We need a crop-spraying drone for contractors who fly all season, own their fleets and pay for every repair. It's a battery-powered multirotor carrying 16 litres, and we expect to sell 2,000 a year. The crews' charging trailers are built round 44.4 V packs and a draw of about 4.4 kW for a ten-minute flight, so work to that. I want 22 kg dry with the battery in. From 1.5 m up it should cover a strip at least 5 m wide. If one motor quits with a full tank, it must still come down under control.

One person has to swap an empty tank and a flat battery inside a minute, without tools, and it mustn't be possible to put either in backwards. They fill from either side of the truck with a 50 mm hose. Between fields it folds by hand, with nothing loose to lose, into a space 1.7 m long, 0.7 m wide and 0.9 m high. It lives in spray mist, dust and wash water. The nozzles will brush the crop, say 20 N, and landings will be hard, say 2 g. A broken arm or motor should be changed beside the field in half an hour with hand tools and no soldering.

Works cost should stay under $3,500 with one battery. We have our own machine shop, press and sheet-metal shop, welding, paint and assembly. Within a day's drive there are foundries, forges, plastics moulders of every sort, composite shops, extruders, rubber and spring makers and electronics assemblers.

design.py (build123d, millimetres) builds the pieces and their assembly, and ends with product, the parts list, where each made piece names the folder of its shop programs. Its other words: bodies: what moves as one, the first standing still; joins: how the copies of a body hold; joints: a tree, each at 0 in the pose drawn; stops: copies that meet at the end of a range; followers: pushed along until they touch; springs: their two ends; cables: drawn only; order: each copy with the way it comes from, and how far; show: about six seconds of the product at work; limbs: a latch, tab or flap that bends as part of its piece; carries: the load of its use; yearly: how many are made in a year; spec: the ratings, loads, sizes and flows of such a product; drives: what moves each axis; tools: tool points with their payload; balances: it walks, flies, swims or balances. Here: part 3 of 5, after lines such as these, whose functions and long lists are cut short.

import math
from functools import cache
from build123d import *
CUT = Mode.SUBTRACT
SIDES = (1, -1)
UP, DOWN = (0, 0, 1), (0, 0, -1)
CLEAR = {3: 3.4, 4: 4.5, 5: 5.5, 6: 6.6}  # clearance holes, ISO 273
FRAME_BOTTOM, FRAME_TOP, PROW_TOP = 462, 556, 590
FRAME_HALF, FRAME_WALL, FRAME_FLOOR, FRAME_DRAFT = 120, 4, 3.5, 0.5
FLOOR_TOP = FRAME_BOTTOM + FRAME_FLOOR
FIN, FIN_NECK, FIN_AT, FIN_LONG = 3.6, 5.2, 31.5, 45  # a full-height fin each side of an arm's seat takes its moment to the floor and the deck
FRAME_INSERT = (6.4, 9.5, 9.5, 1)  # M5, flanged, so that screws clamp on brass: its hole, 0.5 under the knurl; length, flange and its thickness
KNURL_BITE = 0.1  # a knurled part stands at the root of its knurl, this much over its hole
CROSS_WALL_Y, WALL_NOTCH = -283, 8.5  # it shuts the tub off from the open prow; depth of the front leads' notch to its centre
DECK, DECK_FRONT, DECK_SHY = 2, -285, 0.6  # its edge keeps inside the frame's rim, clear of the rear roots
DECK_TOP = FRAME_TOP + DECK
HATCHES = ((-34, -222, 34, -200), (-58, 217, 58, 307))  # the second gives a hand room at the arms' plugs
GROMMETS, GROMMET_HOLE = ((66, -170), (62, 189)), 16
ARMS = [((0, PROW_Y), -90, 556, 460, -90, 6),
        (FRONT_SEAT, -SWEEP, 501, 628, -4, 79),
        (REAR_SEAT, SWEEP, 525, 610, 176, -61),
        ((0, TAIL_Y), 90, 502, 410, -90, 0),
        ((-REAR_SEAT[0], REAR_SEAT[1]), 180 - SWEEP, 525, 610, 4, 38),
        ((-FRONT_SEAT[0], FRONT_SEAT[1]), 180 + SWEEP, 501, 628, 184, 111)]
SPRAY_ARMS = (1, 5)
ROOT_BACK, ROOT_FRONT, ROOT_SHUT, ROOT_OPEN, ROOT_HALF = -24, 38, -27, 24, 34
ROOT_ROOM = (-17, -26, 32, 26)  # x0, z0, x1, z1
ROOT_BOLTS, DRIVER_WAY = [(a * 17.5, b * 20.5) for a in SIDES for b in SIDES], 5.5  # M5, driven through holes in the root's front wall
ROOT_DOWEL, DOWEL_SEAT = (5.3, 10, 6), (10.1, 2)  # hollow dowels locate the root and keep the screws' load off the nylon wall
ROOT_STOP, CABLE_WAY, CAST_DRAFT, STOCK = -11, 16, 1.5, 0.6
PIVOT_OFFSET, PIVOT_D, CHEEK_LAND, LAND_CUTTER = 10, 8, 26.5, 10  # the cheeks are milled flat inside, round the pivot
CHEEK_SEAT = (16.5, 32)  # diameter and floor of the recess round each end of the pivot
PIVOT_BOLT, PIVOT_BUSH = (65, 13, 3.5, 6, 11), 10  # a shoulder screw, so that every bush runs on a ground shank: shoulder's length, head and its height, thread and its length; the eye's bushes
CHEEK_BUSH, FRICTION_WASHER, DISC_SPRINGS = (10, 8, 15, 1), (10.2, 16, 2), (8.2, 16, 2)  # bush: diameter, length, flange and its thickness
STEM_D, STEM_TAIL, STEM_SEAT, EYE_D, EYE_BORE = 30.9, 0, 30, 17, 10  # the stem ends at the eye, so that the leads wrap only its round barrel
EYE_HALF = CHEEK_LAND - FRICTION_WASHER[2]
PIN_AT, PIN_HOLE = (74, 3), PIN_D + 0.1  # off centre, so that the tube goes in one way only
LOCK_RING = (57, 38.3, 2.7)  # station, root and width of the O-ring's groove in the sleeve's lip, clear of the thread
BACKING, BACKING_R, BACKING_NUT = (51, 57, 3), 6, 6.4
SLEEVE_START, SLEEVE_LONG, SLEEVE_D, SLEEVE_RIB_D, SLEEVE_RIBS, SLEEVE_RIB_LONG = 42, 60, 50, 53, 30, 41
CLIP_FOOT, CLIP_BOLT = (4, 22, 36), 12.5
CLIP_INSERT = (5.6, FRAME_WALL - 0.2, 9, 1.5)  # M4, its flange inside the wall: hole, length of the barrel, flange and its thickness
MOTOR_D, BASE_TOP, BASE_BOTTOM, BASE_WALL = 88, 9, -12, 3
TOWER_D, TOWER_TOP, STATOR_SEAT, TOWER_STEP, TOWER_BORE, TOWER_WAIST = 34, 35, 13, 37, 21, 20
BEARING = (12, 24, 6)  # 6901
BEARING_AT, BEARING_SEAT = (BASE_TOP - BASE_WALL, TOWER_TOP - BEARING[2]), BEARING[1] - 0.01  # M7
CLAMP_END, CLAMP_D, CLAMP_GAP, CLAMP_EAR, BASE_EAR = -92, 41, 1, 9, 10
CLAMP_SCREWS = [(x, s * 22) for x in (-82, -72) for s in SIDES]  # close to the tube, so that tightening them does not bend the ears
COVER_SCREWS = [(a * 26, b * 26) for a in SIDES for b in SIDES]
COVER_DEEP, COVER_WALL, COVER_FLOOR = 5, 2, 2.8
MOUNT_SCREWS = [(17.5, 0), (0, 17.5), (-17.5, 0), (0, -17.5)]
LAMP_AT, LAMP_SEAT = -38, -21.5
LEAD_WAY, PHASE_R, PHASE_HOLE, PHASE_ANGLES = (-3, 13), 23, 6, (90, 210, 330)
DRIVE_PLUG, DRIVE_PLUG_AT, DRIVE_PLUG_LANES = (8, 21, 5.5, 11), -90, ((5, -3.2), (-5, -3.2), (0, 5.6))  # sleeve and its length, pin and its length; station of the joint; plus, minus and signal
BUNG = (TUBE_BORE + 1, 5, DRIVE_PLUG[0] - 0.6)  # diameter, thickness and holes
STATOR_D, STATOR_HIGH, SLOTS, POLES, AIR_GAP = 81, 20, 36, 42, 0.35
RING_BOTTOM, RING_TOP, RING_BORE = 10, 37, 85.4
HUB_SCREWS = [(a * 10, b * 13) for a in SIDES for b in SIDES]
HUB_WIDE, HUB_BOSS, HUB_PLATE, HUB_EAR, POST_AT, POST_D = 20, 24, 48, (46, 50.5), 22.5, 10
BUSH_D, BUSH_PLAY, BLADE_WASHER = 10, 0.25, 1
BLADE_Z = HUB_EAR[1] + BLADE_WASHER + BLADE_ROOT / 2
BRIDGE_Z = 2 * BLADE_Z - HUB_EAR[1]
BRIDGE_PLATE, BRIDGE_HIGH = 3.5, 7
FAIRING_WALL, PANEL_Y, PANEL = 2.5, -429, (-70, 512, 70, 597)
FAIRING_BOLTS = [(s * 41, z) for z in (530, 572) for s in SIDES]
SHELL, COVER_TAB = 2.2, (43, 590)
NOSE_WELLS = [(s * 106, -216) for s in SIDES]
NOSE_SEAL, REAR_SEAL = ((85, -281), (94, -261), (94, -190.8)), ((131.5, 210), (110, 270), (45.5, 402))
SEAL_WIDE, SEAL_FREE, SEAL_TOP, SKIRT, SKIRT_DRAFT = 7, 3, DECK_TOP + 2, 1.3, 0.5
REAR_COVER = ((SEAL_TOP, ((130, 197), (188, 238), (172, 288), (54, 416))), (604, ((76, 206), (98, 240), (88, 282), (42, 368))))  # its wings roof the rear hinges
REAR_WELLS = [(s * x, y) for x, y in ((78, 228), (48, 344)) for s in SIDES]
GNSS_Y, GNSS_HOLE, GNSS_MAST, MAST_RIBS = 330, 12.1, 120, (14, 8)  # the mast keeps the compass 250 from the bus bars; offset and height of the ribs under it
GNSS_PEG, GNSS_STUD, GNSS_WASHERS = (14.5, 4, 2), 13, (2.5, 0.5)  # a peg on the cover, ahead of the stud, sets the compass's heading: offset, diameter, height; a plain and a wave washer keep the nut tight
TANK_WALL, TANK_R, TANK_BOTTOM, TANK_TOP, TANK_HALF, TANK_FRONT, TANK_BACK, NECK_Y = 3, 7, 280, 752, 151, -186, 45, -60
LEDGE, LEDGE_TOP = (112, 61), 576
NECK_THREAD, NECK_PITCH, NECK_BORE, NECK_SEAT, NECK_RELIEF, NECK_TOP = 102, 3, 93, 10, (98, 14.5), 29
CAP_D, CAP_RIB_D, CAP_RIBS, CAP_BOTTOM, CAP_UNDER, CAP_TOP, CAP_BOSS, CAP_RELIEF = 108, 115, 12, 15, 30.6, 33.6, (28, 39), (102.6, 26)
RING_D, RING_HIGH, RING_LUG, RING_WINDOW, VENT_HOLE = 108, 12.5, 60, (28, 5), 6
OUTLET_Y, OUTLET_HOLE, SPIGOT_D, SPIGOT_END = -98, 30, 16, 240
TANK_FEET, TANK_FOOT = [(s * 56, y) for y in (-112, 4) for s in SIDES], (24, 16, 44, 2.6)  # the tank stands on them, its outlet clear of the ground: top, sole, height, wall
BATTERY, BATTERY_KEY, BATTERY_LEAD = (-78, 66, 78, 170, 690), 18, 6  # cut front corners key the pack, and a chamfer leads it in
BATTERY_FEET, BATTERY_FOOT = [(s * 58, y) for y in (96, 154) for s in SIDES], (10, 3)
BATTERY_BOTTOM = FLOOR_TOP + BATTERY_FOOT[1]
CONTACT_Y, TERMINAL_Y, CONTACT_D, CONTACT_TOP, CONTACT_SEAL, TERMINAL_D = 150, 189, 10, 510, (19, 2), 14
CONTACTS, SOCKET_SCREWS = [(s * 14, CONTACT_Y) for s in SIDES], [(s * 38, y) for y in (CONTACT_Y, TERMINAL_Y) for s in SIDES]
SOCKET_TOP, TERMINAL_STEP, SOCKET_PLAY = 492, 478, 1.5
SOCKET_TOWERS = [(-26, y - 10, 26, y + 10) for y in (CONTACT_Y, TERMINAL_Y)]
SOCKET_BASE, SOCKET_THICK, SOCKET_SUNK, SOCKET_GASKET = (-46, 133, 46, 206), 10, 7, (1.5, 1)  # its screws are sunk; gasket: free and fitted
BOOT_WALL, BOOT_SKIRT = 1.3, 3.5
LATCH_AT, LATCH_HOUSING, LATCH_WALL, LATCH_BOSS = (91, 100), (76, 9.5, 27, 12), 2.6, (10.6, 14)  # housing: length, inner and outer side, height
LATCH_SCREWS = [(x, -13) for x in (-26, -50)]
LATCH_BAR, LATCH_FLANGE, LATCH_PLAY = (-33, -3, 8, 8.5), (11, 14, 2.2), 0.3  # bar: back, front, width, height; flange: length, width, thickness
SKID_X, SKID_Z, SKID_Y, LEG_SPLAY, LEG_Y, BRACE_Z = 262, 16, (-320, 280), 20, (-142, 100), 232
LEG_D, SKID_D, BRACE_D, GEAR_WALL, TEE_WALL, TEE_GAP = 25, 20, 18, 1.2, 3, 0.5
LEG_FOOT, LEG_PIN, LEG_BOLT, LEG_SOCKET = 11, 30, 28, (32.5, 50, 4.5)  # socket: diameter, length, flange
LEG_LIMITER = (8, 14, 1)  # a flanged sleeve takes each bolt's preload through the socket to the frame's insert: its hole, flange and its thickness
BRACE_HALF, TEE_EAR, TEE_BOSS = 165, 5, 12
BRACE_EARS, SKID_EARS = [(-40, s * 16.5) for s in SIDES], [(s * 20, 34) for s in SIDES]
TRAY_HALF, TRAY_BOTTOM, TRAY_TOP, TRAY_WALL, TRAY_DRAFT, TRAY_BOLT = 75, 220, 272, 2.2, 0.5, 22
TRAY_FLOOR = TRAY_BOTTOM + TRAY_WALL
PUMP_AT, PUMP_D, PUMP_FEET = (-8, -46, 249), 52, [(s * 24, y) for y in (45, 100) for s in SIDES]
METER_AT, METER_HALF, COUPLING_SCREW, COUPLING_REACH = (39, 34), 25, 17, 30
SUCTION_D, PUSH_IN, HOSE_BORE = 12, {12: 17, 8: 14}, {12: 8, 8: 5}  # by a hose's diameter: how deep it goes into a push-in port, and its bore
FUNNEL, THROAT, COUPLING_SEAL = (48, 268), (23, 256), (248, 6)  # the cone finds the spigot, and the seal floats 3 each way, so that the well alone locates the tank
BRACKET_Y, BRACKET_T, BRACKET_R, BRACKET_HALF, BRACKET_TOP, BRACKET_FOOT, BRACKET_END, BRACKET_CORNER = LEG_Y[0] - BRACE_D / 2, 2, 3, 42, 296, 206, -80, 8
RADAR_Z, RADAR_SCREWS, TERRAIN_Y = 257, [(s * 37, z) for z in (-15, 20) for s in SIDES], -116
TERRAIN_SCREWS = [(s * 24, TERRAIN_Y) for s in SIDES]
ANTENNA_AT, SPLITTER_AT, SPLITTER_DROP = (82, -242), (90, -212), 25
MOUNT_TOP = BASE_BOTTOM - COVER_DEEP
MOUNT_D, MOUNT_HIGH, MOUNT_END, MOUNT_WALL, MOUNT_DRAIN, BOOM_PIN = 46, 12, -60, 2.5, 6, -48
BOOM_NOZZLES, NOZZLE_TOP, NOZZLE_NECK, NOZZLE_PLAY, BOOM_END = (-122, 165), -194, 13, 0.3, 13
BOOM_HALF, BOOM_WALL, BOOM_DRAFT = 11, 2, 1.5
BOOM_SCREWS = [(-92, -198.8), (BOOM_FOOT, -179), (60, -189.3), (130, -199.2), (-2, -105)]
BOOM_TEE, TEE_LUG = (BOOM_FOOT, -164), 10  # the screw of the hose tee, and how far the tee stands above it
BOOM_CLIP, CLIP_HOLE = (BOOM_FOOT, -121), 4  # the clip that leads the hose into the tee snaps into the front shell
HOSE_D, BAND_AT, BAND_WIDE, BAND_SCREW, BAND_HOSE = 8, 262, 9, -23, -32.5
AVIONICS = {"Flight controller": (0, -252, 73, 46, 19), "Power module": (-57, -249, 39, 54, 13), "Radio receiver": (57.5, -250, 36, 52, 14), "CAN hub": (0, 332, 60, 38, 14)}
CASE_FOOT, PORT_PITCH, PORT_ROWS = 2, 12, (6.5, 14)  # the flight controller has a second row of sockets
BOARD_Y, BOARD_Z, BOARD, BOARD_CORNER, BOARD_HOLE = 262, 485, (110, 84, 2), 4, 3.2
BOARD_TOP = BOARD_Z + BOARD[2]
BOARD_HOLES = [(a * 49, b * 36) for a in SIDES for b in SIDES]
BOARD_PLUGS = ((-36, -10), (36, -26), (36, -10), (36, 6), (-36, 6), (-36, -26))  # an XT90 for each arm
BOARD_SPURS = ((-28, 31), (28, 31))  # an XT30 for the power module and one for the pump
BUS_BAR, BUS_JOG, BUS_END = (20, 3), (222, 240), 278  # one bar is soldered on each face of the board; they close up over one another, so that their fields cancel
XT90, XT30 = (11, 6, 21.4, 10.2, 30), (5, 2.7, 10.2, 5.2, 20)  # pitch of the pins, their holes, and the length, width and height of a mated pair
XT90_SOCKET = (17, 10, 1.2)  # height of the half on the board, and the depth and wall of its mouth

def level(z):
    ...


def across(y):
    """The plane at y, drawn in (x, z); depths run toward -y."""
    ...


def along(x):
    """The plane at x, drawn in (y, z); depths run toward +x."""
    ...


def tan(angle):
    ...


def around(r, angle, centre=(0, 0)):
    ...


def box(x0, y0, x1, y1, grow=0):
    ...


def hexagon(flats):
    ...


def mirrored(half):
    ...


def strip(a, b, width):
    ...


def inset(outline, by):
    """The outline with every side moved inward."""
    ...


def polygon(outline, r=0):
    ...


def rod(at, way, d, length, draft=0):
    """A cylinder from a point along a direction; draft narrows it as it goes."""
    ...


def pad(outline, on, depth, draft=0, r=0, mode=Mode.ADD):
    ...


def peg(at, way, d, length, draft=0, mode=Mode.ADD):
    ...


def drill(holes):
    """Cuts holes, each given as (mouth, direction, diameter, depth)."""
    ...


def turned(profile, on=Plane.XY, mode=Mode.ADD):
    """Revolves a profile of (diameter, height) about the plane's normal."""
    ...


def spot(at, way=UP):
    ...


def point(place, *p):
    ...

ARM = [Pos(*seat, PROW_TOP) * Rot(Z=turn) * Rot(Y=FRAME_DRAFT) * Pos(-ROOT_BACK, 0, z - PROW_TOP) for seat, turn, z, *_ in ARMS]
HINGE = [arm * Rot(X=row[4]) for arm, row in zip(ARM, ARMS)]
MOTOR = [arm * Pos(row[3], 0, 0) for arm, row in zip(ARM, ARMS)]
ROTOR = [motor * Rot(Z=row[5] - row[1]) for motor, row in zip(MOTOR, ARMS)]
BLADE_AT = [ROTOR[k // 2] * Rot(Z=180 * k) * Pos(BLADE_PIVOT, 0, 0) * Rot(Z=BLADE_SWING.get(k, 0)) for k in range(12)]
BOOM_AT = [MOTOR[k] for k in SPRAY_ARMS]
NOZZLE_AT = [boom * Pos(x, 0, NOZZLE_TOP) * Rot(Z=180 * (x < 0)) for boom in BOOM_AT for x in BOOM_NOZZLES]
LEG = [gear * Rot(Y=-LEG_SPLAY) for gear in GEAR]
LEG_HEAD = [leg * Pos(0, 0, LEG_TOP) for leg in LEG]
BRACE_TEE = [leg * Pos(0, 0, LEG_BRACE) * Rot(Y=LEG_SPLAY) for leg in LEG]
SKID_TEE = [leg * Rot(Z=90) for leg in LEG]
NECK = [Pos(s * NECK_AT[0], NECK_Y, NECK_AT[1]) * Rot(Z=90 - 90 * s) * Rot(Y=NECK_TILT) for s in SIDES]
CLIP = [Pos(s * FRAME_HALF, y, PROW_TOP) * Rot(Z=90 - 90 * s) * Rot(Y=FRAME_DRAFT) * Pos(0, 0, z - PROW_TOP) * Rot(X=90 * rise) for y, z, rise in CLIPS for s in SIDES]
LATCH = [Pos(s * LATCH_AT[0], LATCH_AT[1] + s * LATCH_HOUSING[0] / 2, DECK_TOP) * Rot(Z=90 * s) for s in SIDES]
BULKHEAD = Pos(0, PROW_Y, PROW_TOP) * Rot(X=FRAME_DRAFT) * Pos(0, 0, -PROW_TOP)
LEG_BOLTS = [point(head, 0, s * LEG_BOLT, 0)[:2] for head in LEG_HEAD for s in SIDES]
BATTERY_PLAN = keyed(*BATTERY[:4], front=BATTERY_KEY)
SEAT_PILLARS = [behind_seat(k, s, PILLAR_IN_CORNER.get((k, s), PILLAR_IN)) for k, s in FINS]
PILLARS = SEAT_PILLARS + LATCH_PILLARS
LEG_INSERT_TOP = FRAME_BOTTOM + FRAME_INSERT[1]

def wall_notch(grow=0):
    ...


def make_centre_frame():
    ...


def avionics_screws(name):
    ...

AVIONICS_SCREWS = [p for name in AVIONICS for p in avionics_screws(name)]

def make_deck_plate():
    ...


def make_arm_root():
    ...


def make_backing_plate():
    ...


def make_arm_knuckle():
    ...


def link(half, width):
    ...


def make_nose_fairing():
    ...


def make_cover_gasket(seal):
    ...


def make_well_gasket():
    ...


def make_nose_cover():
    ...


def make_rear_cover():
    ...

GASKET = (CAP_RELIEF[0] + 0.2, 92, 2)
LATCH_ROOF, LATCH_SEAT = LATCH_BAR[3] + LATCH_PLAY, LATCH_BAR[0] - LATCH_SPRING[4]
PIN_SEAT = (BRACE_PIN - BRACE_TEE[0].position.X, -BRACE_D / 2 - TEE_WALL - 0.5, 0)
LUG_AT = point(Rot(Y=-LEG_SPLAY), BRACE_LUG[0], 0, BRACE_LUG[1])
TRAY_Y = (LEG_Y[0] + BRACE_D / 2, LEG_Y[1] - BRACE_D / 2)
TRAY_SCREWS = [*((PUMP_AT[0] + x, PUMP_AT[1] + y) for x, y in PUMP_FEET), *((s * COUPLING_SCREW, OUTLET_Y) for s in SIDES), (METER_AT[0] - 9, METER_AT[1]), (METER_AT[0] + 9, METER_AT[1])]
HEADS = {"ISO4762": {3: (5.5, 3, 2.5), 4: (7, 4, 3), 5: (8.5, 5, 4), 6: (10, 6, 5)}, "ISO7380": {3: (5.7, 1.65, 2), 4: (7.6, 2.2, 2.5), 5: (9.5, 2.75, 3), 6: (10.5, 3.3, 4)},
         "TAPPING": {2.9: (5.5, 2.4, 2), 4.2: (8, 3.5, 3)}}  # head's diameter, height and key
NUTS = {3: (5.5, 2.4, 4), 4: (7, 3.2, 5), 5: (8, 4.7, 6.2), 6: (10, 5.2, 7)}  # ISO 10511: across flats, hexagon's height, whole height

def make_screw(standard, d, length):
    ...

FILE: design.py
@cache
def make_pivot_bolt():
    (shoulder, head, high, d, tail), shank = PIVOT_BOLT, PIVOT_D - 0.03
    end = -shoulder - tail
    with BuildPart() as screw:
        turned([(0, end), (d - 1.4, end), (d, end + 0.7), (d, -shoulder), (shank - 0.8, -shoulder), (shank, 0.4 - shoulder), (shank, 0), (head, 0), (head, high - 0.6), (head - 1.2, high), (0, high)])
        pad(hexagon(4), level(high), -2.5, mode=CUT)
    return screw.part


@cache
def make_lock_nut(d):
    flats, hexagon_high, high = NUTS[d]
    with BuildPart() as nut:
        pad(hexagon(flats), Plane.XY, hexagon_high)
        peg((0, 0, hexagon_high), UP, 0.94 * flats, high - hexagon_high, 15)
        peg((0, 0, 0), UP, d, high, mode=CUT)
    return nut.part


@cache
def make_thin_nut(d, flats, high):
    with BuildPart() as nut:
        pad(hexagon(flats), Plane.XY, high)
        peg((0, 0, 0), UP, d, high, mode=CUT)
    return nut.part


@cache
def make_round(*profile):
    """Washers, bushes, pins, bearing rings and other plain round parts."""
    with BuildPart() as part:
        turned(profile)
    return part.part


def make_ring(bore, outside, high):
    return make_round((bore, 0), (outside, 0), (outside, high), (bore, high))


def make_flanged(bore, hole, barrel, flange_d, flange):
    """An insert or sleeve with a knurled barrel; the top of its flange lies at z = 0."""
    return make_round((bore, -flange - barrel), (hole + KNURL_BITE, -flange - barrel), (hole + KNURL_BITE, -flange), (flange_d, -flange), (flange_d, 0), (bore, 0))


def make_collar(d):
    return make_round((d, 0), (d + 2, 0), (d + 2, 1.2), (d + 5.5, 1.2), (d + 5.5, 3.2), (d, 3.2))


def push_in(mouth, way, d):
    """The socket that takes a hose's end; `way` points out of the port."""
    return mouth, -Vector(way), d, PUSH_IN[d]


@cache
def make_o_ring(bore, cord):
    with BuildPart() as ring:
        Torus((bore + cord) / 2, cord / 2)
    return ring.part


@cache
def make_stator():
    top = STATOR_SEAT + STATOR_HIGH
    with BuildPart() as stator:
        with BuildSketch(level(STATOR_SEAT)):
            Circle(28)
            Circle(TOWER_D / 2 + 0.02, mode=CUT)
            with PolarLocations(PHASE_R, 6, PHASE_ANGLES[0]):
                Circle(PHASE_HOLE / 2 + 0.3, mode=CUT)
            with PolarLocations(STATOR_D / 2 - 0.85, SLOTS):
                Rectangle(1.5, 5.4)
        extrude(amount=STATOR_HIGH)
        with BuildSketch(level(STATOR_SEAT - 2.5)):
            with PolarLocations(33.4, SLOTS):
                Rectangle(11.4, 4.2)
        extrude(amount=top - STATOR_SEAT + 5)
    return stator.part


@cache
def make_magnet_ring():
    with BuildPart() as magnets:
        with BuildSketch(level(STATOR_SEAT)):
            Circle(RING_BORE / 2 - 0.03)
            Circle(STATOR_D / 2 + AIR_GAP, mode=CUT)
            with PolarLocations(STATOR_D / 2, POLES):
                Rectangle(3.2, 1, mode=CUT)
        extrude(amount=STATOR_HIGH)
    return magnets.part


@cache
def make_edge_trim():
    """A rubber channel round the hatch that the avionics' leads drop through."""
    with BuildPart() as trim:
        for z, high, grow in ((-1, 1, 3), (0, DECK, 0.6), (DECK, 1, 3)):
            pad(box(*HATCHES[0], grow), level(z), high, r=5.5 + grow)
        pad(box(*HATCHES[0], -0.5), level(-1), DECK + 2, r=5, mode=CUT)
    return trim.part


@cache
def make_wall_grommet():
    """It slides down the notch in the cross wall, and the deck shuts it in."""
    thick = FIN - 2 * (FRAME_TOP - WALL_NOTCH - FLOOR_TOP) * tan(FRAME_DRAFT)
    with BuildPart() as grommet:
        pad(wall_notch(0.1), across(CROSS_WALL_Y + thick / 2), thick)
        for s in SIDES:
            pad(wall_notch(2), across(CROSS_WALL_Y + s * thick / 2), -s * 1.5)
        peg((0, CROSS_WALL_Y - FIN, FRAME_TOP - WALL_NOTCH), (0, 1, 0), 13, 2 * FIN, mode=CUT)
    return grommet.part


CONTROLLER_FACE = -24


@cache
def make_speed_controller():
    under = BASE_TOP - BASE_WALL
    with BuildPart() as controller:
        with BuildSketch(level(under)):
            Circle(31.5)
            Circle(13, mode=CUT)
            add(polygon(box(-40, -40, CONTROLLER_FACE, 40)), mode=CUT)
        extrude(amount=-12)
        with BuildSketch(level(under - 12)):
            with Locations(*((x, y) for x in (-18, 21) for y in (-9, 9))):
                Rectangle(6, 8)
        extrude(amount=-2)
    return controller.part


@cache
def make_position_lamp():
    with BuildPart() as lamp:
        loft([along(x) * polygon(box(-w, LAMP_SEAT - h, w, LAMP_SEAT)) for x, w, h in ((-59, 5, 5), (-54, 8, 10), (-42, 9, 11), (-35, 7, 8))], ruled=True)
        for x in (-51, -45):
            pad(box(x - 0.5, -10, x + 0.5, 10), level(LAMP_SEAT - 4), -8, mode=CUT)
        pad(box(LAMP_AT - 7, -6, LAMP_AT + 3, 6), level(LAMP_SEAT), MOUNT_TOP - LAMP_SEAT)
        peg((LAMP_AT, 0, MOUNT_TOP), UP, 4, COVER_FLOOR)
    return lamp.part


def socket_of(name, u, row=0):
    x, y, _, wide, _ = AVIONICS[name]
    return x + u, y + math.copysign(wide / 2 + 1.5, -y), DECK_TOP + PORT_ROWS[row]

@cache
def make_avionics(name):
    x, y, long, wide, high = AVIONICS[name]
    with BuildPart() as case:
        pad(box(x - long / 2, y - wide / 2, x + long / 2, y + wide / 2), level(DECK_TOP), high, r=3)
        chamfer(case.edges().group_by(Axis.Z)[-1], 1)
        count = int(long // PORT_PITCH)
        for u, face, z in (socket_of(name, PORT_PITCH * (k + 0.5 - count / 2), row) for k in range(count) for row, up in enumerate(PORT_ROWS) if up < high - 4):
            pad(box(u - 4, z - 2.5, u + 4, z + 2.5), across(face), math.copysign(3, -y))
        drill(((*p, DECK_TOP + rise), UP, d, high) for p in avionics_screws(name) for rise, d in ((0, CLEAR[3]), (CASE_FOOT, 7)))
    return case.part


@cache
def make_battery():
    x0, y0, x1, y1, top = BATTERY
    middle, (ear_x, ear_y, _) = (y0 + y1) / 2, point(LATCH[0], 1, -LATCH_BAR[2], 0)
    with BuildPart() as battery:
        pad(BATTERY_PLAN, level(BATTERY_BOTTOM), top - BATTERY_BOTTOM, r=7)
        chamfer(battery.edges().group_by(Axis.Z)[-1], 4)
        chamfer(battery.edges().group_by(Axis.Z)[0], BATTERY_LEAD)
        pad([(ear_y, LEDGE_TOP), (ear_y, LEDGE_TOP - 5), (ear_y + 4, LEDGE_TOP - 12), (y1 - 8, LEDGE_TOP - 12), (y1 - 8, LEDGE_TOP)], along(x1), ear_x - x1, r=1)
        pad(box(-55, top - 10, 55, top + 34), across(middle + 9), 18, r=9)
        pad(box(-43, top, 43, top + 22), across(middle + 9), 18, r=5, mode=CUT)
        for z in range(585, 676, 15):
            pad(box(-55, z, 55, z + 5), across(y1), 2, mode=CUT)
        pad(box(SOCKET_BASE[0] + 3, SOCKET_TOWERS[0][1], SOCKET_BASE[2] - 3, SOCKET_TOWERS[0][3], SOCKET_PLAY), level(BATTERY_BOTTOM), SOCKET_TOP + SOCKET_PLAY - BATTERY_BOTTOM, r=3, mode=CUT)
        drill(((*p, SOCKET_TOP), UP, CONTACT_D, CONTACT_TOP + 2 - SOCKET_TOP) for p in CONTACTS)
    return battery.part


TERMINAL_TOPS = (BOARD_TOP, BOARD_Z - BUS_BAR[1])
SOCKET_FACE = FRAME_BOTTOM - SOCKET_GASKET[1]
SOCKET_UNDER = SOCKET_FACE - SOCKET_THICK


@cache
def make_battery_socket():
    with BuildPart() as socket:
        pad(box(*SOCKET_BASE), level(SOCKET_UNDER), SOCKET_THICK, r=6)
        for tower, top in zip(SOCKET_TOWERS, (SOCKET_TOP, TERMINAL_STEP)):
            pad(box(*tower), level(SOCKET_FACE), top - SOCKET_FACE, r=3)
        for (x, _), top in zip(CONTACTS, TERMINAL_TOPS):
            peg((x, TERMINAL_Y, TERMINAL_STEP), UP, TERMINAL_D + 4, top - 1 - TERMINAL_STEP)
        add([rod((*p, SOCKET_FACE), UP, 9, SOCKET_GASKET[1]) for p in SOCKET_SCREWS])
        add([contact_body(k) for k in range(2)], mode=CUT)
        drill(((*p, SOCKET_UNDER), UP, d, deep) for p in SOCKET_SCREWS for d, deep in ((CLEAR[4], SOCKET_THICK + 1), (9, SOCKET_SUNK)))
    return socket.part


@cache
def make_socket_gasket():
    with BuildPart() as gasket:
        with BuildSketch(level(FRAME_BOTTOM)):
            add(polygon(box(*SOCKET_BASE), 6))
            for tower in SOCKET_TOWERS:
                add(polygon(box(*tower), 3), mode=CUT)
            with Locations(*SOCKET_SCREWS):
                Circle(4.6, mode=CUT)
        extrude(amount=-SOCKET_GASKET[0])
    return gasket.part


@cache
def make_terminal_boot():
    """It grips the terminal screw's head, and covers the bar's bare eye and the post; z = 0 is the bar's top."""
    half, deep, (head, high, _) = BUS_BAR[0] / 2 + 0.3, BUS_BAR[1] + BOOT_SKIRT, HEADS["ISO4762"][6]
    with BuildPart() as boot:
        pad(box(-half, -half, half, half, BOOT_WALL), level(-deep), deep + BOOT_WALL, r=2)
        peg((0, 0, 0), UP, head + 3 * BOOT_WALL, high + BOOT_WALL)
        pad(box(-half, -half, half, 2 * half), Plane.XY, -deep, mode=CUT)
        peg((0, 0, 0), UP, head - 0.4, high, mode=CUT)
    return boot.part


def contact_body(k):
    """A pin that floats 1 mm each way in the socket, its braid, and a terminal post"""
    (x, y), top, low = CONTACTS[k], TERMINAL_TOPS[k], SOCKET_UNDER + 2
    with BuildPart() as contact:
        peg((x, y, low), UP, CONTACT_D, CONTACT_TOP - low)
        chamfer(contact.edges().sort_by(Axis.Z)[-1], 2)
        pad(strip((x, y), (x, TERMINAL_Y), CONTACT_D - 1), level(low), 6)
        peg((x, TERMINAL_Y, low), UP, TERMINAL_D, top - low)
    return contact.part


@cache
def make_battery_contact(k):
    with BuildPart() as contact:
        add(contact_body(k))
        peg((CONTACTS[k][0], TERMINAL_Y, TERMINAL_TOPS[k]), DOWN, 6, 12, mode=CUT)
    return contact.part


@cache
def make_forward_radar():
    back = BRACKET_Y - BRACKET_T
    with BuildPart() as radar:
        plate = mirrored([(15, -35), (21, -41), (34, -41), (42, -33), (42, 33), (34, 41), (21, 41), (15, 35)])
        pad([(x, RADAR_Z + z) for x, z in plate], across(back - 5), 5, r=1.5)
        pad([(x, RADAR_Z + z) for x, z in mirrored([(27, -33), (32.5, -27), (32.5, 28), (27, 34)])], across(back - 10), 13, 3, r=2)
        for x, z in RADAR_SCREWS:
            peg((x, back, RADAR_Z + z), (0, -1, 0), 8, 5)
            peg((x, back, RADAR_Z + z), (0, -1, 0), CLEAR[3], 10, mode=CUT)
        corners = [(a * 27, RADAR_Z + b * 37.5) for a in SIDES for b in SIDES]
        drill(((x, back - 10, z), (0, 1, 0), 5, 3) for x, z in corners)
        add([rod((x, back - 7, z), (0, -1, 0), 3.8, 2, 10) for x, z in corners])
        peg((0, back - 15, RADAR_Z - 32), DOWN, 9, 12, 6)
    return radar.part


@cache
def make_terrain_radar():
    with BuildPart() as radar:
        pad(box(-34, TERRAIN_Y - 33, 34, TERRAIN_Y + 33), level(BRACKET_FOOT), -19, r=5)
        chamfer(radar.edges().group_by(Axis.Z)[0], 2)
        for s in SIDES:
            pad(box(s * 31 - 4, TERRAIN_Y - 34, s * 31 + 4, TERRAIN_Y - 26), level(BRACKET_FOOT - 9), -10, mode=CUT)
            peg((s * 29.8, TERRAIN_Y - 29, BRACKET_FOOT - 9), DOWN, 5, 3)
        drill(((*p, BRACKET_FOOT), DOWN, 3, 6) for p in TERRAIN_SCREWS)
    return radar.part


METER_Z = 240
PUMP_INLET, PUMP_OUTLET = (0, PUMP_AT[1] - 4, 234), (METER_AT[0], PUMP_AT[1] + 36, METER_Z)
COUPLING_PORT = (0, OUTLET_Y + COUPLING_REACH, PUMP_INLET[2])
METER_INLET, METER_OUTLET = ((METER_AT[0], METER_AT[1] - s * METER_HALF, METER_Z) for s in SIDES)


@cache
def make_pump():
    x, y, z = PUMP_AT
    elbow = (METER_AT[0], y + 18, METER_Z)
    with BuildPart() as pump:
        pad(box(x - 27, TRAY_FLOOR + 1, x + 27, z + 25), across(y), -36, r=8)
        peg((x, y + 36, z), (0, 1, 0), PUMP_D - 2, 77)
        pad(box(x - 30, y + 38, x + 30, y + 107), level(TRAY_FLOOR), 7, r=4)
        peg(PUMP_INLET, (0, 1, 0), 19, 6)
        peg(elbow, (-1, 0, 0), 13, METER_AT[0] - x - 20)
        peg(PUMP_OUTLET, (0, -1, 0), 14, 25)
        turned([(0, 30), (20, 30), (20, 44), (6.06, 44), (6.06, 52), (30, 52), (30, 92), (6.06, 92), (6.06, 114), (0, 114)], Plane((x, y, z), z_dir=(0, 1, 0)), CUT)
        drill([(PUMP_INLET, (0, 1, 0), 9, 26), (elbow, (-1, 0, 0), 5.6, METER_AT[0] - x - 15), (PUMP_OUTLET, (0, -1, 0), 6, 21.5)])
        drill([push_in(PUMP_INLET, (0, -1, 0), SUCTION_D), push_in(PUMP_OUTLET, (0, 1, 0), HOSE_D)])
        drill(((x + u, y + v, TRAY_FLOOR), UP, 3, 7) for u, v in PUMP_FEET)
    return pump.part


@cache
def make_pump_rotor():
    x, y, z = PUMP_AT
    with BuildPart() as rotor:
        turned([(0, 33), (6, 33), (6, 52.1), (29, 52.1), (29, 91.9), (6, 91.9), (6, 112), (0, 112)], Plane((x, y, z), z_dir=(0, 1, 0)))
        peg((x, y + 33, z + 1.5), (0, 1, 0), 15, 8)
    return rotor.part


@cache
def make_flow_meter():
    x, y = METER_AT
    with BuildPart() as meter:
        peg((x, y, TRAY_FLOOR), UP, 32, 30)
        peg(METER_INLET, (0, 1, 0), 14, 2 * METER_HALF)
        drill([(METER_INLET, (0, 1, 0), 6, 2 * METER_HALF), *(((x + s * 9, y, TRAY_FLOOR), UP, 3, 7) for s in SIDES)])
        drill([push_in(METER_INLET, (0, -1, 0), HOSE_D), push_in(METER_OUTLET, (0, 1, 0), HOSE_D)])
    return meter.part


OUTLET_FLANGE, COUPLING_WALL = TANK_BOTTOM - 4, 2.5


@cache
def make_tank_coupling():
    body, axis = THROAT[0] + 2 * COUPLING_WALL, Plane((0, OUTLET_Y, 0))
    with BuildPart() as coupling:
        pad(link(COUPLING_SCREW, 12), Plane((0, OUTLET_Y, TRAY_FLOOR)), 8)
        turned([(0, TRAY_FLOOR), (body, TRAY_FLOOR), (body, THROAT[1] - 1), (FUNNEL[0] + 3, FUNNEL[1] - 2), (FUNNEL[0] + 3, FUNNEL[1]), (0, FUNNEL[1])], axis)
        peg(COUPLING_PORT, (0, -1, 0), 19, COUPLING_REACH)
        turned([(0, TRAY_FLOOR + 4), (THROAT[0], TRAY_FLOOR + 4), THROAT, FUNNEL, (0, FUNNEL[1])], axis, CUT)
        drill([(COUPLING_PORT, (0, -1, 0), 9, COUPLING_REACH), push_in(COUPLING_PORT, (0, 1, 0), SUCTION_D), *(((s * COUPLING_SCREW, OUTLET_Y, TRAY_FLOOR), UP, 3, 7) for s in SIDES)])
    return coupling.part


def hose_between(a, b, d):
    """The length of a straight hose that bottoms in two facing ports."""
    return b[1] - a[1] + 2 * PUSH_IN[d]


SUCTION_LONG, METER_HOSE_LONG = hose_between(COUPLING_PORT, PUMP_INLET, SUCTION_D), hose_between(PUMP_OUTLET, METER_INLET, HOSE_D)


@cache
def make_coupling_seal():
    """A lip on a rolling web."""
    low, high = COUPLING_SEAL
    with BuildPart() as seal:
        turned([(SPIGOT_D - 0.6, low), (SPIGOT_D + 1.4, low), (THROAT[0] - 1.6, low + high - 2), (THROAT[0] - 1.6, low), (THROAT[0], low), (THROAT[0], low + high), (THROAT[0] - 2.4, low + high), (SPIGOT_D - 0.6, low + 1.5)])
    return seal.part


@cache
def make_tank_outlet():
    with BuildPart() as outlet:
        turned([(0, SPIGOT_END), (SPIGOT_D - 2, SPIGOT_END), (SPIGOT_D - 0.1, SPIGOT_END + 2), (SPIGOT_D - 0.1, 268), (24, 268), (24, TANK_BOTTOM + 5), (21, TANK_BOTTOM + 5), (20, 335), (0, 335)])
        pad(hexagon(30), level(OUTLET_FLANGE), -8)
        peg((0, 0, SPIGOT_END), UP, 10, 330 - SPIGOT_END, mode=CUT)
        drill(((0, -12, z), (0, 1, 0), 7, 24) for z in (290, 302, 314))
    return outlet.part


@cache
def make_satellite_antenna():
    with BuildPart() as antenna:
        turned([(0, -GNSS_STUD), (12, -GNSS_STUD), (12, 0), (36, 0), (36, 3), (16, 6), (16, 24), (10, 24), (10, GNSS_MAST - 12), (18, GNSS_MAST - 12), (18, GNSS_MAST - 3), (60, GNSS_MAST),
                (60, GNSS_MAST + 9), (54, GNSS_MAST + 16), (36, GNSS_MAST + 20), (0, GNSS_MAST + 21)])
        peg((0, -GNSS_PEG[0], 0), UP, GNSS_PEG[1], GNSS_PEG[2] + 0.4, mode=CUT)
    return antenna.part


@cache
def make_strainer():
    with BuildPart() as strainer:
        turned([(0, -50), (58, -50), (73, 3.5), (NECK_BORE, 3.5), (NECK_BORE, 5), (71, 5), (56.4, -49), (0, -49)])
        with BuildSketch(level(-51)):
            with HexLocations(4, 5, 5):
                Circle(2.5)
        extrude(amount=3, mode=CUT)
    return strainer.part


TEE_ARM, TEE_D = 18, 14
TEE_PORTS = ((1, 0, 0), (-1, 0, 0), (0, 1, 0))


@cache
def make_hose_tee():
    """A push-in tee for 8 mm hose, lying on z = 0, with a lug for one screw."""
    with BuildPart() as tee:
        for way in TEE_PORTS:
            peg((0, 0, TEE_D / 2), way, TEE_D - 0.2 * way[1], TEE_ARM)
        peg((0, -TEE_LUG, 0), UP, 8.5, 11)
        drill([*(((0, 0, TEE_D / 2), way, 6, TEE_ARM) for way in TEE_PORTS), ((0, -TEE_LUG, 0), UP, 3.2, 12)])
        drill(push_in(Vector(way) * TEE_ARM + Vector(0, 0, TEE_D / 2), way, HOSE_D) for way in TEE_PORTS)
    return tee.part


@cache
def make_hose_clip():
    """A ring for the hose, on a foot that lies on z = 0, with a split, barbed pin."""
    barb = BOOM_WALL + 0.05
    with BuildPart() as clip:
        peg((0, -2, TEE_D / 2), (0, 1, 0), HOSE_D + 3.6, 4)
        pad(box(-4, -2, 4, 2), Plane.XY, 4)
        turned([(0, 0), (CLIP_HOLE - 0.1, 0), (CLIP_HOLE - 0.1, -barb), (CLIP_HOLE + 0.7, -barb), (2.6, -barb - 3.5), (0, -barb - 3.5)])
        pad(box(-0.6, -3, 0.6, 3), level(-0.2), -barb - 4, mode=CUT)
        peg((0, -2, TEE_D / 2), (0, 1, 0), HOSE_D + 0.3, 4, mode=CUT)
    return clip.part


@cache
def make_nozzle_body():
    neck = BOOM_END + NOZZLE_PLAY
    with BuildPart() as body:
        turned([(0, 1.5), (17, 1.5), (17, 0), (10, 0), (10, -neck), (19, -neck), (19, -27), (15, -28), (15, -32), (18, -33), (18, -52), (21, -53), (21, -57), (16, -57), (16, -68), (0, -68)])
        pad(hexagon(NOZZLE_NECK), Plane.XY, -neck)
        turned([(0, 0), (16, 0), (16, 13), (25, 13), (25, 26), (16, 28), (14, 39), (0, 39)], Plane((0, 0, -42), z_dir=(1, 0, 0)))
        for k in range(6):
            pad(strip((0, -42), around(14.5, 60 * k + 30, (0, -42)), 3), along(14), 11)
        pad(box(-14, -3, -8, 3), level(-17), -7, r=1.5)
        turned([(0, -5.5), (3, -5.5), (3, 3), (5.4, 3), (5.4, 4.4), (3.6, 5.4), (0, 5.4)], Plane((-11.2, 0, -20.5), z_dir=(0, 1, 0)))
        drill([((0, 0, 2), DOWN, 6, 70), push_in((0, 0, 1.5), UP, HOSE_D)])
    return body.part


@cache
def make_nozzle_cap():
    """The tip's slot, and so its fan, lies along x, in line with the cap's wings."""
    with BuildPart() as cap:
        turned([(16, -57), (24, -57), (25, -68), (21, -77), (10, -79), (8, -86), (1.4, -86), (1.4, -82), (6, -78), (6, -68), (16, -68)])
        for s in SIDES:
            pad([(s * 11, -58), (s * 15.5, -58), (s * 15.5, -68), (s * 11, -76), (s * 9, -70)], across(1.5), 3)
        pad([(-1.2, -86), (1.2, -86), (0, -83.5)], along(-6), 12, mode=CUT)
    return cap.part


def plug_outline(long, wide):
    """An Amass XT housing: the bevelled end is minus, and stands over the board's minus pad, towards -x."""
    return [(long / 2, wide / 2), (2 - long / 2, wide / 2), (-long / 2, wide / 2 - 2), (-long / 2, 2 - wide / 2), (2 - long / 2, -wide / 2), (long / 2, -wide / 2)]


@cache
def make_plug(pitch, hole, long, wide, high):
    """A keyed socket with its plug pushed home."""
    with BuildPart() as plug:
        pad(plug_outline(long, wide), Plane.XY, high)
        for s in SIDES:
            peg((s * pitch / 2, 0, 0), DOWN, hole - 0.3, BOARD[2] + 1.5)
    return plug.part


@cache
def make_arm_socket():
    high, deep, wall = XT90_SOCKET
    with BuildPart() as socket:
        add(make_plug(*XT90[:-1], high))
        pad(inset(plug_outline(*XT90[2:4]), wall), level(high), -deep, mode=CUT)
    return socket.part


@cache
def make_arm_plug():
    high, deep, wall = XT90_SOCKET
    with BuildPart() as plug:
        pad(plug_outline(*XT90[2:4]), level(high), XT90[-1] - high)
        pad(inset(plug_outline(*XT90[2:4]), wall - 0.02), level(high), 0.5 - deep)
    return plug.part


def make_drive_plug():
    """Its sleeve stands on z = 0, and its sprung pin points down."""
    d, long, pin, reach = DRIVE_PLUG
    return make_round((0, -reach), (pin - 1, -reach), (pin + 0.06, 0.6 - reach), (pin + 0.06, 0), (d, 0), (d, long), (0, long))


def make_drive_socket():
    d, long, pin, reach = DRIVE_PLUG
    return make_round((0, -long), (d, -long), (d, 0), (pin, 0), (pin, -reach - 1), (0, -reach - 1))


# Where every copy stands

def each(frames, *places):
    return [frame * place for frame in frames for place in places]


def at_height(z, points, way=UP):
    return [spot((x, y, z), way) for x, y in points]


ORIGIN = [Location()]
ALONG_X, BACK_X, ALONG_Y, BACK_Y = (1, 0, 0), (-1, 0, 0), (0, 1, 0), (0, -1, 0)
SPRING_SEAT = EYE_HALF + CHEEK_BUSH[1]
BACKING_BACK = ROOT_BACK - FRAME_WALL - BACKING[2]
PIVOT = [hinge * Pos(0, PIVOT_OFFSET, 0) * Rot(X=180 * (abs(row[4]) > 90)) for hinge, row in zip(HINGE, ARMS)]
BAND = [ARM[k] * Pos(BAND_AT, 0, 0) * Plane.YZ.location for k in SPRAY_ARMS]
BOOM_TEE_AT = [boom * Plane((BOOM_TEE[0], BOOM_HALF, BOOM_TEE[1] + TEE_LUG), x_dir=BACK_X, z_dir=ALONG_Y).location for boom in BOOM_AT]
SPLITTER = Pos(*SPLITTER_AT, FRAME_BOTTOM - SPLITTER_DROP) * Rot(Y=180) * Pos(0, TEE_LUG, 0)
TEES = [*BOOM_TEE_AT, SPLITTER]
BRACE_BOSS, SKID_BOSS = LEG_D / 2 + TEE_WALL + 0.5, SKID_D / 2 + TEE_WALL + 0.5
SOCKET_WALL = LEG_SOCKET[0] / 2
SKID_HALVES = each(SKID_TEE, Location(), Rot(Z=180))
TRAY_INSIDE = [y + way * (TRAY_WALL + 0.03) for y, way in zip(TRAY_Y, SIDES)]
MOUNT_SIDE = BOOM_HALF + MOUNT_WALL + 0.67
# Plus has its pin on the drive and minus on the arm, so that they cannot be crossed
DRIVE_JOINTS = [spot((DRIVE_PLUG_AT, *lane), way) for lane, way in zip(DRIVE_PLUG_LANES, (ALONG_X, BACK_X, ALONG_X))]
# Each cap clamps its tip with the fan square to the line of flight: from 1.5 m up a fan is 4.3 m wide, and the swath 6 m
TIP_AT = [nozzle * Rot(Z=-ARMS[SPRAY_ARMS[k // 2]][1]) for k, nozzle in enumerate(NOZZLE_AT)]
GNSS_UNDER = REAR_COVER[1][0] - SHELL

PLACES = {
    "Centre frame": ORIGIN,
    "Deck plate": [Pos(0, 0, FRAME_TOP)],
    "Edge trim": [Pos(0, 0, FRAME_TOP)],
    "Deck insert": at_height(FRAME_TOP, PILLARS),
    "Well gasket": [Pos(0, 0, FRAME_TOP - SEAL_FREE)],
    "Deck screw": at_height(DECK_TOP, SEAT_PILLARS),
    "Deck nut": at_height(FRAME_TOP, NOSE_WELLS + REAR_WELLS, DOWN),
    "Nose fairing": ORIGIN,
    "Fairing bolt": [spot((x, point(BULKHEAD, x, 0, z)[1] - 3, z), BACK_Y) for x, z in FAIRING_BOLTS],
    "Fairing nut": [spot((x, point(BULKHEAD, x, 0, z)[1] + FRAME_WALL + 0.03, z), ALONG_Y) for x, z in FAIRING_BOLTS],
    "Nose cover": ORIGIN,
    "Nose insert": [spot((s * COVER_TAB[0], PANEL_Y + FAIRING_WALL, COVER_TAB[1]), BACK_Y) for s in SIDES],
    "Nose screw": [spot((s * COVER_TAB[0], PANEL_Y, COVER_TAB[1]), BACK_Y) for s in SIDES],
    "Rear cover": ORIGIN,
    "Nose gasket": [Pos(0, 0, DECK_TOP)],
    "Rear gasket": [Pos(0, 0, DECK_TOP)],
    "Cover screw": at_height(DECK_TOP + SHELL, NOSE_WELLS + REAR_WELLS),
    "Arm root": HINGE,
    "Backing plate": each(HINGE, along(BACKING_BACK).location),
    "Backing nut": each(HINGE, *(spot((BACKING_BACK, y, z), BACK_X) for y, z in ROOT_BOLTS)),
    "Root dowel": each(HINGE, *(spot((ROOT_BACK - FRAME_WALL, y, z), ALONG_X) for y, z in ROOT_BOLTS)),
    "Root screw, thread lock": each(HINGE, *(spot((ROOT_ROOM[0] - 0.3 + (ROOT_OPEN - y + 4) * tan(0.75), y, z), ALONG_X) for y, z in ROOT_BOLTS)),
    "Arm grommet": each(HINGE, along(BACKING_BACK).location),
    "Arm knuckle": HINGE,
    "Pivot bush": each(PIVOT, spot((0, 0, EYE_HALF - 0.3)), spot((0, 0, 0.3 - EYE_HALF), DOWN)),
    "Cheek bush": each(PIVOT, Pos(0, 0, -CHEEK_SEAT[1]), Pos(0, 0, EYE_HALF + CHEEK_BUSH[3])),
    "Pivot friction washer": each(PIVOT, Pos(0, 0, -CHEEK_LAND)),
    "Pivot disc springs": each(PIVOT, Pos(0, 0, SPRING_SEAT)),
    "Pivot bolt": each(PIVOT, Pos(0, 0, SPRING_SEAT + DISC_SPRINGS[2])),
    "Pivot nut": each(PIVOT, spot((0, 0, -CHEEK_SEAT[1] - CHEEK_BUSH[3]), DOWN)),
    "Sleeve O-ring": each(HINGE, spot((SLEEVE_START + LOCK_RING[0], 0, 0), ALONG_X)),
    "Lock sleeve": each(HINGE, along(SLEEVE_START).location),
    "Front arm tube": [HINGE[0]],
    "Short arm tube": [HINGE[3]],
    "Long arm tube": [HINGE[1], HINGE[5]],
    "Middle arm tube": [HINGE[2], HINGE[4]],
    "Tube pin": each(HINGE, Pos(*PIN_AT, -20)),
    "Stowage clip": CLIP,
    "Clip bolt": each(CLIP, *(spot((CLIP_FOOT[0] - 0.1, 0, s * CLIP_BOLT), ALONG_X) for s in SIDES)),
    "Clip nut": each(CLIP, *(spot((-FRAME_WALL - CLIP_INSERT[3], 0, s * CLIP_BOLT), BACK_X) for s in SIDES)),
    "Plug bung": each(MOTOR, along(DRIVE_PLUG_AT - BUNG[1] - 6).location),
    "Drive power socket": each(MOTOR, *DRIVE_JOINTS[:2]),
    "Drive power plug": each(MOTOR, *DRIVE_JOINTS[:2]),
    "Drive signal socket": each(MOTOR, DRIVE_JOINTS[2]),
    "Drive signal plug": each(MOTOR, DRIVE_JOINTS[2]),
    "Motor base": MOTOR,
    "Clamp cap": MOTOR,
    "Clamp screw, thread lock": each(MOTOR, *at_height(CLAMP_GAP + CLAMP_EAR, CLAMP_SCREWS)),
    "Speed controller": MOTOR,
    "Controller cover": MOTOR,
    "Controller screw": each(MOTOR, *at_height(MOUNT_TOP, COVER_SCREWS, DOWN)),
    "Position lamp": MOTOR,
    "Motor stator": MOTOR,
    "Bearing outer ring": each(MOTOR, *(Pos(0, 0, z) for z in BEARING_AT)),
    "Bearing inner ring": each(ROTOR, *(Pos(0, 0, z) for z in BEARING_AT)),
    "Bearing spacer": each(ROTOR, Pos(0, 0, BEARING_AT[0] + BEARING[2])),
    "Motor bell": ROTOR,
    "Flux ring": ROTOR,
    "Rotor magnets": ROTOR,
    "Motor shaft": ROTOR,
    "Shaft washer": each(ROTOR, spot((0, 0, BEARING_AT[0]), DOWN)),
    "Shaft screw, thread lock": each(ROTOR, spot((0, 0, BEARING_AT[0] - 1.2), DOWN)),
    "Propeller hub": ROTOR,
    "Hub screw, thread lock": each(ROTOR, *at_height(HUB_PLATE, HUB_SCREWS)),
    "Hub bridge": ROTOR,
    "Bridge screw, thread lock": each(ROTOR, *at_height(BRIDGE_Z + BRIDGE_HIGH, [(s * POST_AT, 0) for s in SIDES])),
    "Blade bolt, thread lock": each(BLADE_AT, spot((0, 0, HUB_EAR[0]), DOWN)),
    "Blade bush": each(BLADE_AT, Pos(0, 0, HUB_EAR[1])),
    "Blade wave spring": each(BLADE_AT, Pos(0, 0, HUB_EAR[1])),
    "Blade friction washer": each(BLADE_AT, Pos(0, 0, BRIDGE_Z - BLADE_WASHER)),
    "Anticlockwise propeller blade": [at * Pos(0, 0, BLADE_Z) for k, at in enumerate(BLADE_AT) if k // 2 % 2 == 0],
    "Clockwise propeller blade": [at * Pos(0, 0, BLADE_Z) for k, at in enumerate(BLADE_AT) if k // 2 % 2 == 1],
    "Leg socket": LEG_HEAD,
    "Socket limiter": at_height(FRAME_BOTTOM - LEG_SOCKET[2] - LEG_LIMITER[2], LEG_BOLTS, DOWN),
    "Socket bolt": at_height(FRAME_BOTTOM - LEG_SOCKET[2] - LEG_LIMITER[2], LEG_BOLTS, DOWN),
    "Socket nut": at_height(LEG_INSERT_TOP, LEG_BOLTS),
    "Leg": LEG,
    "Skid": [Pos(s * SKID_X, 0, SKID_Z) * Rot(Y=-s * LEG_SPLAY) for s in SIDES],
    "Skid pad": [spot((s * SKID_X, y, SKID_Z), (0, way, 0)) for s in SIDES for y, way in zip(SKID_Y, SIDES)],
    "Cross brace": [Pos(0, y, BRACE_Z) for y in LEG_Y],
    "Brace tee front": BRACE_TEE,
    "Brace tee back": BRACE_TEE,
    "Skid tee": SKID_HALVES,
    "Tee screw": each(BRACE_TEE, *(spot((x, -TEE_EAR, z), BACK_Y) for x, z in BRACE_EARS)) + each(SKID_HALVES, spot((SKID_EARS[0][0], -TEE_EAR, SKID_EARS[0][1]), BACK_Y)),
    "Lug screw": each(BRACE_TEE, spot((LUG_AT[0], -TEE_EAR, LUG_AT[2]), BACK_Y)),
    "Brace bolt": each(BRACE_TEE, spot(PIN_SEAT, BACK_Y)),
    "Brace nut": each(BRACE_TEE, spot((PIN_SEAT[0], -PIN_SEAT[1], 0), ALONG_Y)),
    "Gear bolt": each(BRACE_TEE, spot((0, -BRACE_BOSS, 0), BACK_Y)) + each(LEG_HEAD, spot((SOCKET_WALL, 0, -LEG_PIN), ALONG_X)),
    "Gear nut": each(BRACE_TEE, spot((0, BRACE_BOSS, 0), ALONG_Y)) + each(LEG_HEAD, spot((-SOCKET_WALL, 0, -LEG_PIN), BACK_X)),
    "Skid bolt": each(SKID_TEE, spot((0, -SKID_BOSS, 0), BACK_Y)),
    "Skid nut": each(SKID_TEE, spot((0, SKID_BOSS, 0), ALONG_Y)),
    "Pump tray": ORIGIN,
    "Tray bolt": [spot((s * TRAY_BOLT, y, BRACE_Z), (0, -way, 0)) for y, way in zip((BRACKET_Y - BRACKET_T, LEG_Y[1] + BRACE_D / 2), SIDES) for s in SIDES],
    "Tray nut": [spot((s * TRAY_BOLT, y, BRACE_Z), (0, way, 0)) for y, way in zip(TRAY_INSIDE, SIDES) for s in SIDES],
    "Pump": ORIGIN,
    "Pump rotor": ORIGIN,
    "Flow meter": ORIGIN,
    "Tank coupling": ORIGIN,
    "Coupling seal": [Pos(0, OUTLET_Y, 0)],
    "Coupling collar": [spot(COUPLING_PORT, ALONG_Y)],
    "Pump inlet collar": [spot(PUMP_INLET, BACK_Y)],
    "Pump outlet collar": [spot(PUMP_OUTLET, ALONG_Y)],
    "Meter collar": [spot(METER_INLET, BACK_Y), spot(METER_OUTLET, ALONG_Y)],
    "Suction hose": [spot(COUPLING_PORT, ALONG_Y) * Pos(0, 0, -PUSH_IN[SUCTION_D])],
    "Meter hose": [spot(PUMP_OUTLET, ALONG_Y) * Pos(0, 0, -PUSH_IN[HOSE_D])],
    "Pump screw": at_height(TRAY_BOTTOM, TRAY_SCREWS, DOWN),
    "Radar bracket": ORIGIN,
    "Forward radar": ORIGIN,
    "Radar screw": [spot((x, BRACKET_Y - BRACKET_T - 10, RADAR_Z + z), BACK_Y) for x, z in RADAR_SCREWS],
    "Radar nut": [spot((x, BRACKET_Y, RADAR_Z + z), ALONG_Y) for x, z in RADAR_SCREWS],
    "Terrain radar": ORIGIN,
    "Case nut": at_height(FRAME_TOP, AVIONICS_SCREWS, DOWN),
    "Case screw": at_height(DECK_TOP + CASE_FOOT, AVIONICS_SCREWS) + at_height(BRACKET_FOOT + BRACKET_T, TERRAIN_SCREWS),
    **{name: ORIGIN for name in AVIONICS},
    "Satellite antenna": [Pos(0, GNSS_Y, REAR_COVER[1][0])],
    "Satellite antenna washer": [spot((0, GNSS_Y, GNSS_UNDER), DOWN)],

    "Satellite antenna wave washer": [spot((0, GNSS_Y, GNSS_UNDER - GNSS_WASHERS[0]), DOWN)],
    "Satellite antenna nut": [spot((0, GNSS_Y, GNSS_UNDER - sum(GNSS_WASHERS)), DOWN)],
    "Radio antenna": [Pos(s * ANTENNA_AT[0], ANTENNA_AT[1], FRAME_BOTTOM) for s in SIDES],
    "Radio antenna nut": [Pos(s * ANTENNA_AT[0], ANTENNA_AT[1], FLOOR_TOP) for s in SIDES],
    "Grommet": at_height(FRAME_BOTTOM, GROMMETS),
    "Wall grommet": ORIGIN,
    "Distribution board": [Pos(0, BOARD_Y, BOARD_Z)],
    "Bus bar": [Pos(0, 0, BOARD_TOP), Pos(0, 0, BOARD_Z) * Rot(Y=180)],
    "Terminal screw": [Pos(x, TERMINAL_Y, top + BUS_BAR[1]) for (x, _), top in zip(CONTACTS, TERMINAL_TOPS)],
    "Terminal boot": [Pos(x, TERMINAL_Y, top + BUS_BAR[1]) for (x, _), top in zip(CONTACTS, TERMINAL_TOPS)],
    "Board screw": at_height(BOARD_TOP, [(x, BOARD_Y + y) for x, y in BOARD_HOLES]),
    "Arm socket": [Pos(x, BOARD_Y + y, BOARD_TOP) for x, y in BOARD_PLUGS],
    "Arm plug": [Pos(x, BOARD_Y + y, BOARD_TOP) for x, y in BOARD_PLUGS],
    "Spur plug": [Pos(x, BOARD_Y + y, BOARD_TOP) for x, y in BOARD_SPURS],
    "Battery": ORIGIN,
    "Battery socket": ORIGIN,
    "Battery contact": ORIGIN,
    "Battery return contact": ORIGIN,
    "Battery socket gasket": ORIGIN,
    "Contact seal": at_height(SOCKET_TOP, CONTACTS),
    "Battery socket screw": at_height(SOCKET_UNDER + SOCKET_SUNK, SOCKET_SCREWS, DOWN),
    "Battery foot": at_height(FLOOR_TOP, BATTERY_FEET, DOWN),
    "Latch housing": LATCH,
    "Bay latch": LATCH,
    "Latch spring": each(LATCH, spot((LATCH_SEAT, 0, LATCH_ROOF / 2), ALONG_X)),
    "Latch bolt": each(LATCH, *at_height(LATCH_BOSS[1], LATCH_SCREWS)),
    "Spray tank": ORIGIN,
    "Tank foot": at_height(TANK_BOTTOM, TANK_FEET),
    "Outlet boss": [Pos(0, OUTLET_Y, 0)],
    "Tank outlet": [Pos(0, OUTLET_Y, 0)],
    "Filler neck": NECK,
    "Strainer": NECK,
    "Tether ring": NECK,
    "Ring screw": each(NECK, spot((RING_LUG, -4.45, RING_HIGH / 2), BACK_Y)),
    "Ring nut": each(NECK, spot((RING_LUG, 4.45, RING_HIGH / 2), ALONG_Y)),
    "Filler cap": NECK,
    "Cap gasket": each(NECK, Pos(0, 0, CAP_UNDER - GASKET[2])),
    "Cap vent": each(NECK, Pos(0, 0, CAP_BOSS[1])),
    "Boom mount": BOOM_AT,
    "Boom front": BOOM_AT,
    "Boom back": BOOM_AT,
    "Boom screw": each(BOOM_AT, *(spot((x, 2.5, z), ALONG_Y) for x, z in BOOM_SCREWS), *at_height(MOUNT_TOP - MOUNT_WALL, MOUNT_SCREWS, DOWN)),
    "Boom bolt": each(BOOM_AT, spot((0, MOUNT_SIDE, BOOM_PIN), ALONG_Y)),
    "Boom nut": each(BOOM_AT, spot((0, -MOUNT_SIDE, BOOM_PIN), BACK_Y)),
    "Nozzle body": NOZZLE_AT,
    "Nozzle cap": TIP_AT,
    "Nozzle collar": each(NOZZLE_AT, Pos(0, 0, 1.5)),
    "Hose tee": TEES,
    "Tee collar": each(TEES, *(spot(Vector(way) * TEE_ARM + Vector(0, 0, TEE_D / 2), way) for way in TEE_PORTS)),
    "Hose clip": each(BOOM_AT, Plane((BOOM_CLIP[0], BOOM_HALF, BOOM_CLIP[1]), x_dir=BACK_X, z_dir=ALONG_Y).location),
    "Hose tee screw": each(BOOM_TEE_AT, Pos(0, -TEE_LUG, 11)),
    "Splitter spacer": [spot((*SPLITTER_AT, FRAME_BOTTOM), DOWN)],
    "Splitter bolt": [SPLITTER * Pos(0, -TEE_LUG, 11)],
    "Splitter nut": [Pos(*SPLITTER_AT, FLOOR_TOP)],
    "Hose band": BAND,
    "Band screw": each(BAND, spot((-4.48, BAND_SCREW, BAND_WIDE / 2), BACK_X)),
    "Band nut": each(BAND, spot((4.48, BAND_SCREW, BAND_WIDE / 2), ALONG_X)),
}

# Screws that go into tapped metal are locked: by medium thread lock where their name says so, the others by a nylon patch, which does not craze plastics.
SCREWS = {"Deck screw": ("ISO7380", 5, 10), "Fairing bolt": ("ISO4762", 4, 14), "Nose screw": ("ISO7380", 3, 6), "Cover screw": ("ISO7380", 4, 8), "Root screw, thread lock": ("ISO4762", 5, 20),
          "Clip bolt": ("ISO7380", 4, 10), "Clamp screw, thread lock": ("ISO4762", 3, 16), "Controller screw": ("ISO7380", 3, 12), "Shaft screw, thread lock": ("ISO7380", 5, 10),
          "Hub screw, thread lock": ("ISO4762", 3, 10), "Bridge screw, thread lock": ("ISO4762", 5, 16), "Blade bolt, thread lock": ("ISO7380", 5, 25), "Socket bolt": ("ISO4762", 5, 16), "Tee screw": ("TAPPING", 4.2, 16),
          "Lug screw": ("TAPPING", 2.9, 13), "Brace bolt": ("ISO7380", 3, 30), "Gear bolt": ("ISO7380", 4, 40), "Skid bolt": ("ISO7380", 4, 35), "Tray bolt": ("ISO7380", 4, 30), "Pump screw": ("ISO7380", 3, 8), "Radar screw": ("ISO4762", 3, 14),
          "Case screw": ("ISO7380", 3, 6), "Board screw": ("TAPPING", 2.9, 9.5), "Battery socket screw": ("TAPPING", 4.2, 16), "Terminal screw": ("ISO4762", 6, 12), "Latch bolt": ("ISO7380", 5, 25), "Ring screw": ("ISO4762", 3, 14),
          "Boom screw": ("TAPPING", 2.9, 9.5), "Boom bolt": ("ISO7380", 4, 35), "Hose tee screw": ("TAPPING", 2.9, 19), "Splitter bolt": ("ISO4762", 3, 45), "Band screw": ("ISO4762", 3, 14)}
LOCK_NUTS = {"Fairing nut": 4, "Pivot nut": PIVOT_BOLT[3], "Brace nut": 3, "Gear nut": 4, "Skid nut": 4, "Tray nut": 4, "Ring nut": 3,
             "Boom nut": 4, "Splitter nut": 3, "Band nut": 3}


def copies(name, shape=None):
    shape = shape or (make_screw(*SCREWS[name]) if name in SCREWS else make_lock_nut(LOCK_NUTS[name]))
    return [place * shape for place in PLACES[name]]


if __name__ == "__main__":
    collar = make_collar(HOSE_D)
    clinch_nut = make_round((3, -0.9), (4.2, -0.9), (4.2, 0), (6.3, 0), (6.3, 1.5), (3, 1.5))
    insert_d, insert_long, insert_flange, insert_lip = FRAME_INSERT
    insert = make_flanged(5, insert_d, insert_long - insert_lip, insert_flange, insert_lip)
    bush_d, bush_long, bush_flange, bush_lip = CHEEK_BUSH
    assembly = Compound(children=[
        *copies("Centre frame", make_centre_frame()),  # Centre frame
        *copies("Deck plate", make_deck_plate()),  # Deck plate
        *copies("Edge trim", make_edge_trim()),  # Edge trim
        *copies("Deck insert", insert),  # Deck insert
        *copies("Well gasket", make_well_gasket()),  # Well gasket
        *copies("Deck screw"),  # Deck screw
        *copies("Deck nut", make_round((4, -0.9), (5.4, -0.9), (5.4, 0), (7.9, 0), (7.9, 2), (4, 2))),  # Deck nut
        *copies("Nose fairing", make_nose_fairing()),  # Nose fairing
        *copies("Fairing bolt"),  # Fairing bolt
        *copies("Fairing nut"),  # Fairing nut
        *copies("Nose cover", make_nose_cover()),  # Nose cover
        *copies("Nose insert", make_round((3, -4), (4, -4), (4, 0), (3, 0))),  # Nose insert
        *copies("Nose screw"),  # Nose screw
        *copies("Rear cover", make_rear_cover()),  # Rear cover
        *copies("Nose gasket", make_cover_gasket(NOSE_SEAL)),  # Nose gasket
        *copies("Rear gasket", make_cover_gasket(REAR_SEAL)),  # Rear gasket
        *copies("Cover screw"),  # Cover screw
        *copies("Arm root", make_arm_root()),  # Arm root
        *copies("Backing plate", make_backing_plate()),  # Backing plate
        *copies("Backing nut", make_round((5, -0.9), (BACKING_NUT, -0.9), (BACKING_NUT, 0), (8.7, 0), (8.7, 2), (5, 2))),  # Backing nut
        *copies("Root dowel", make_ring(*ROOT_DOWEL)),  # Root dowel
        *copies("Root screw, thread lock"),  # Root screw, thread lock
        *copies("Arm grommet", make_round((14, -1.5), (20, -1.5), (20, 0), (CABLE_WAY + 0.2, 0), (CABLE_WAY + 0.2, 13), (CABLE_WAY - 1, 14), (14, 14))),  # Arm grommet
        *copies("Arm knuckle", make_arm_knuckle()),  # Arm knuckle
        *copies("Pivot bush", make_round((PIVOT_D + 0.05, -PIVOT_BUSH), (EYE_BORE + 0.06, -PIVOT_BUSH), (EYE_BORE + 0.06, 0), (PIVOT_D + 0.05, 0))),  # Pivot bush
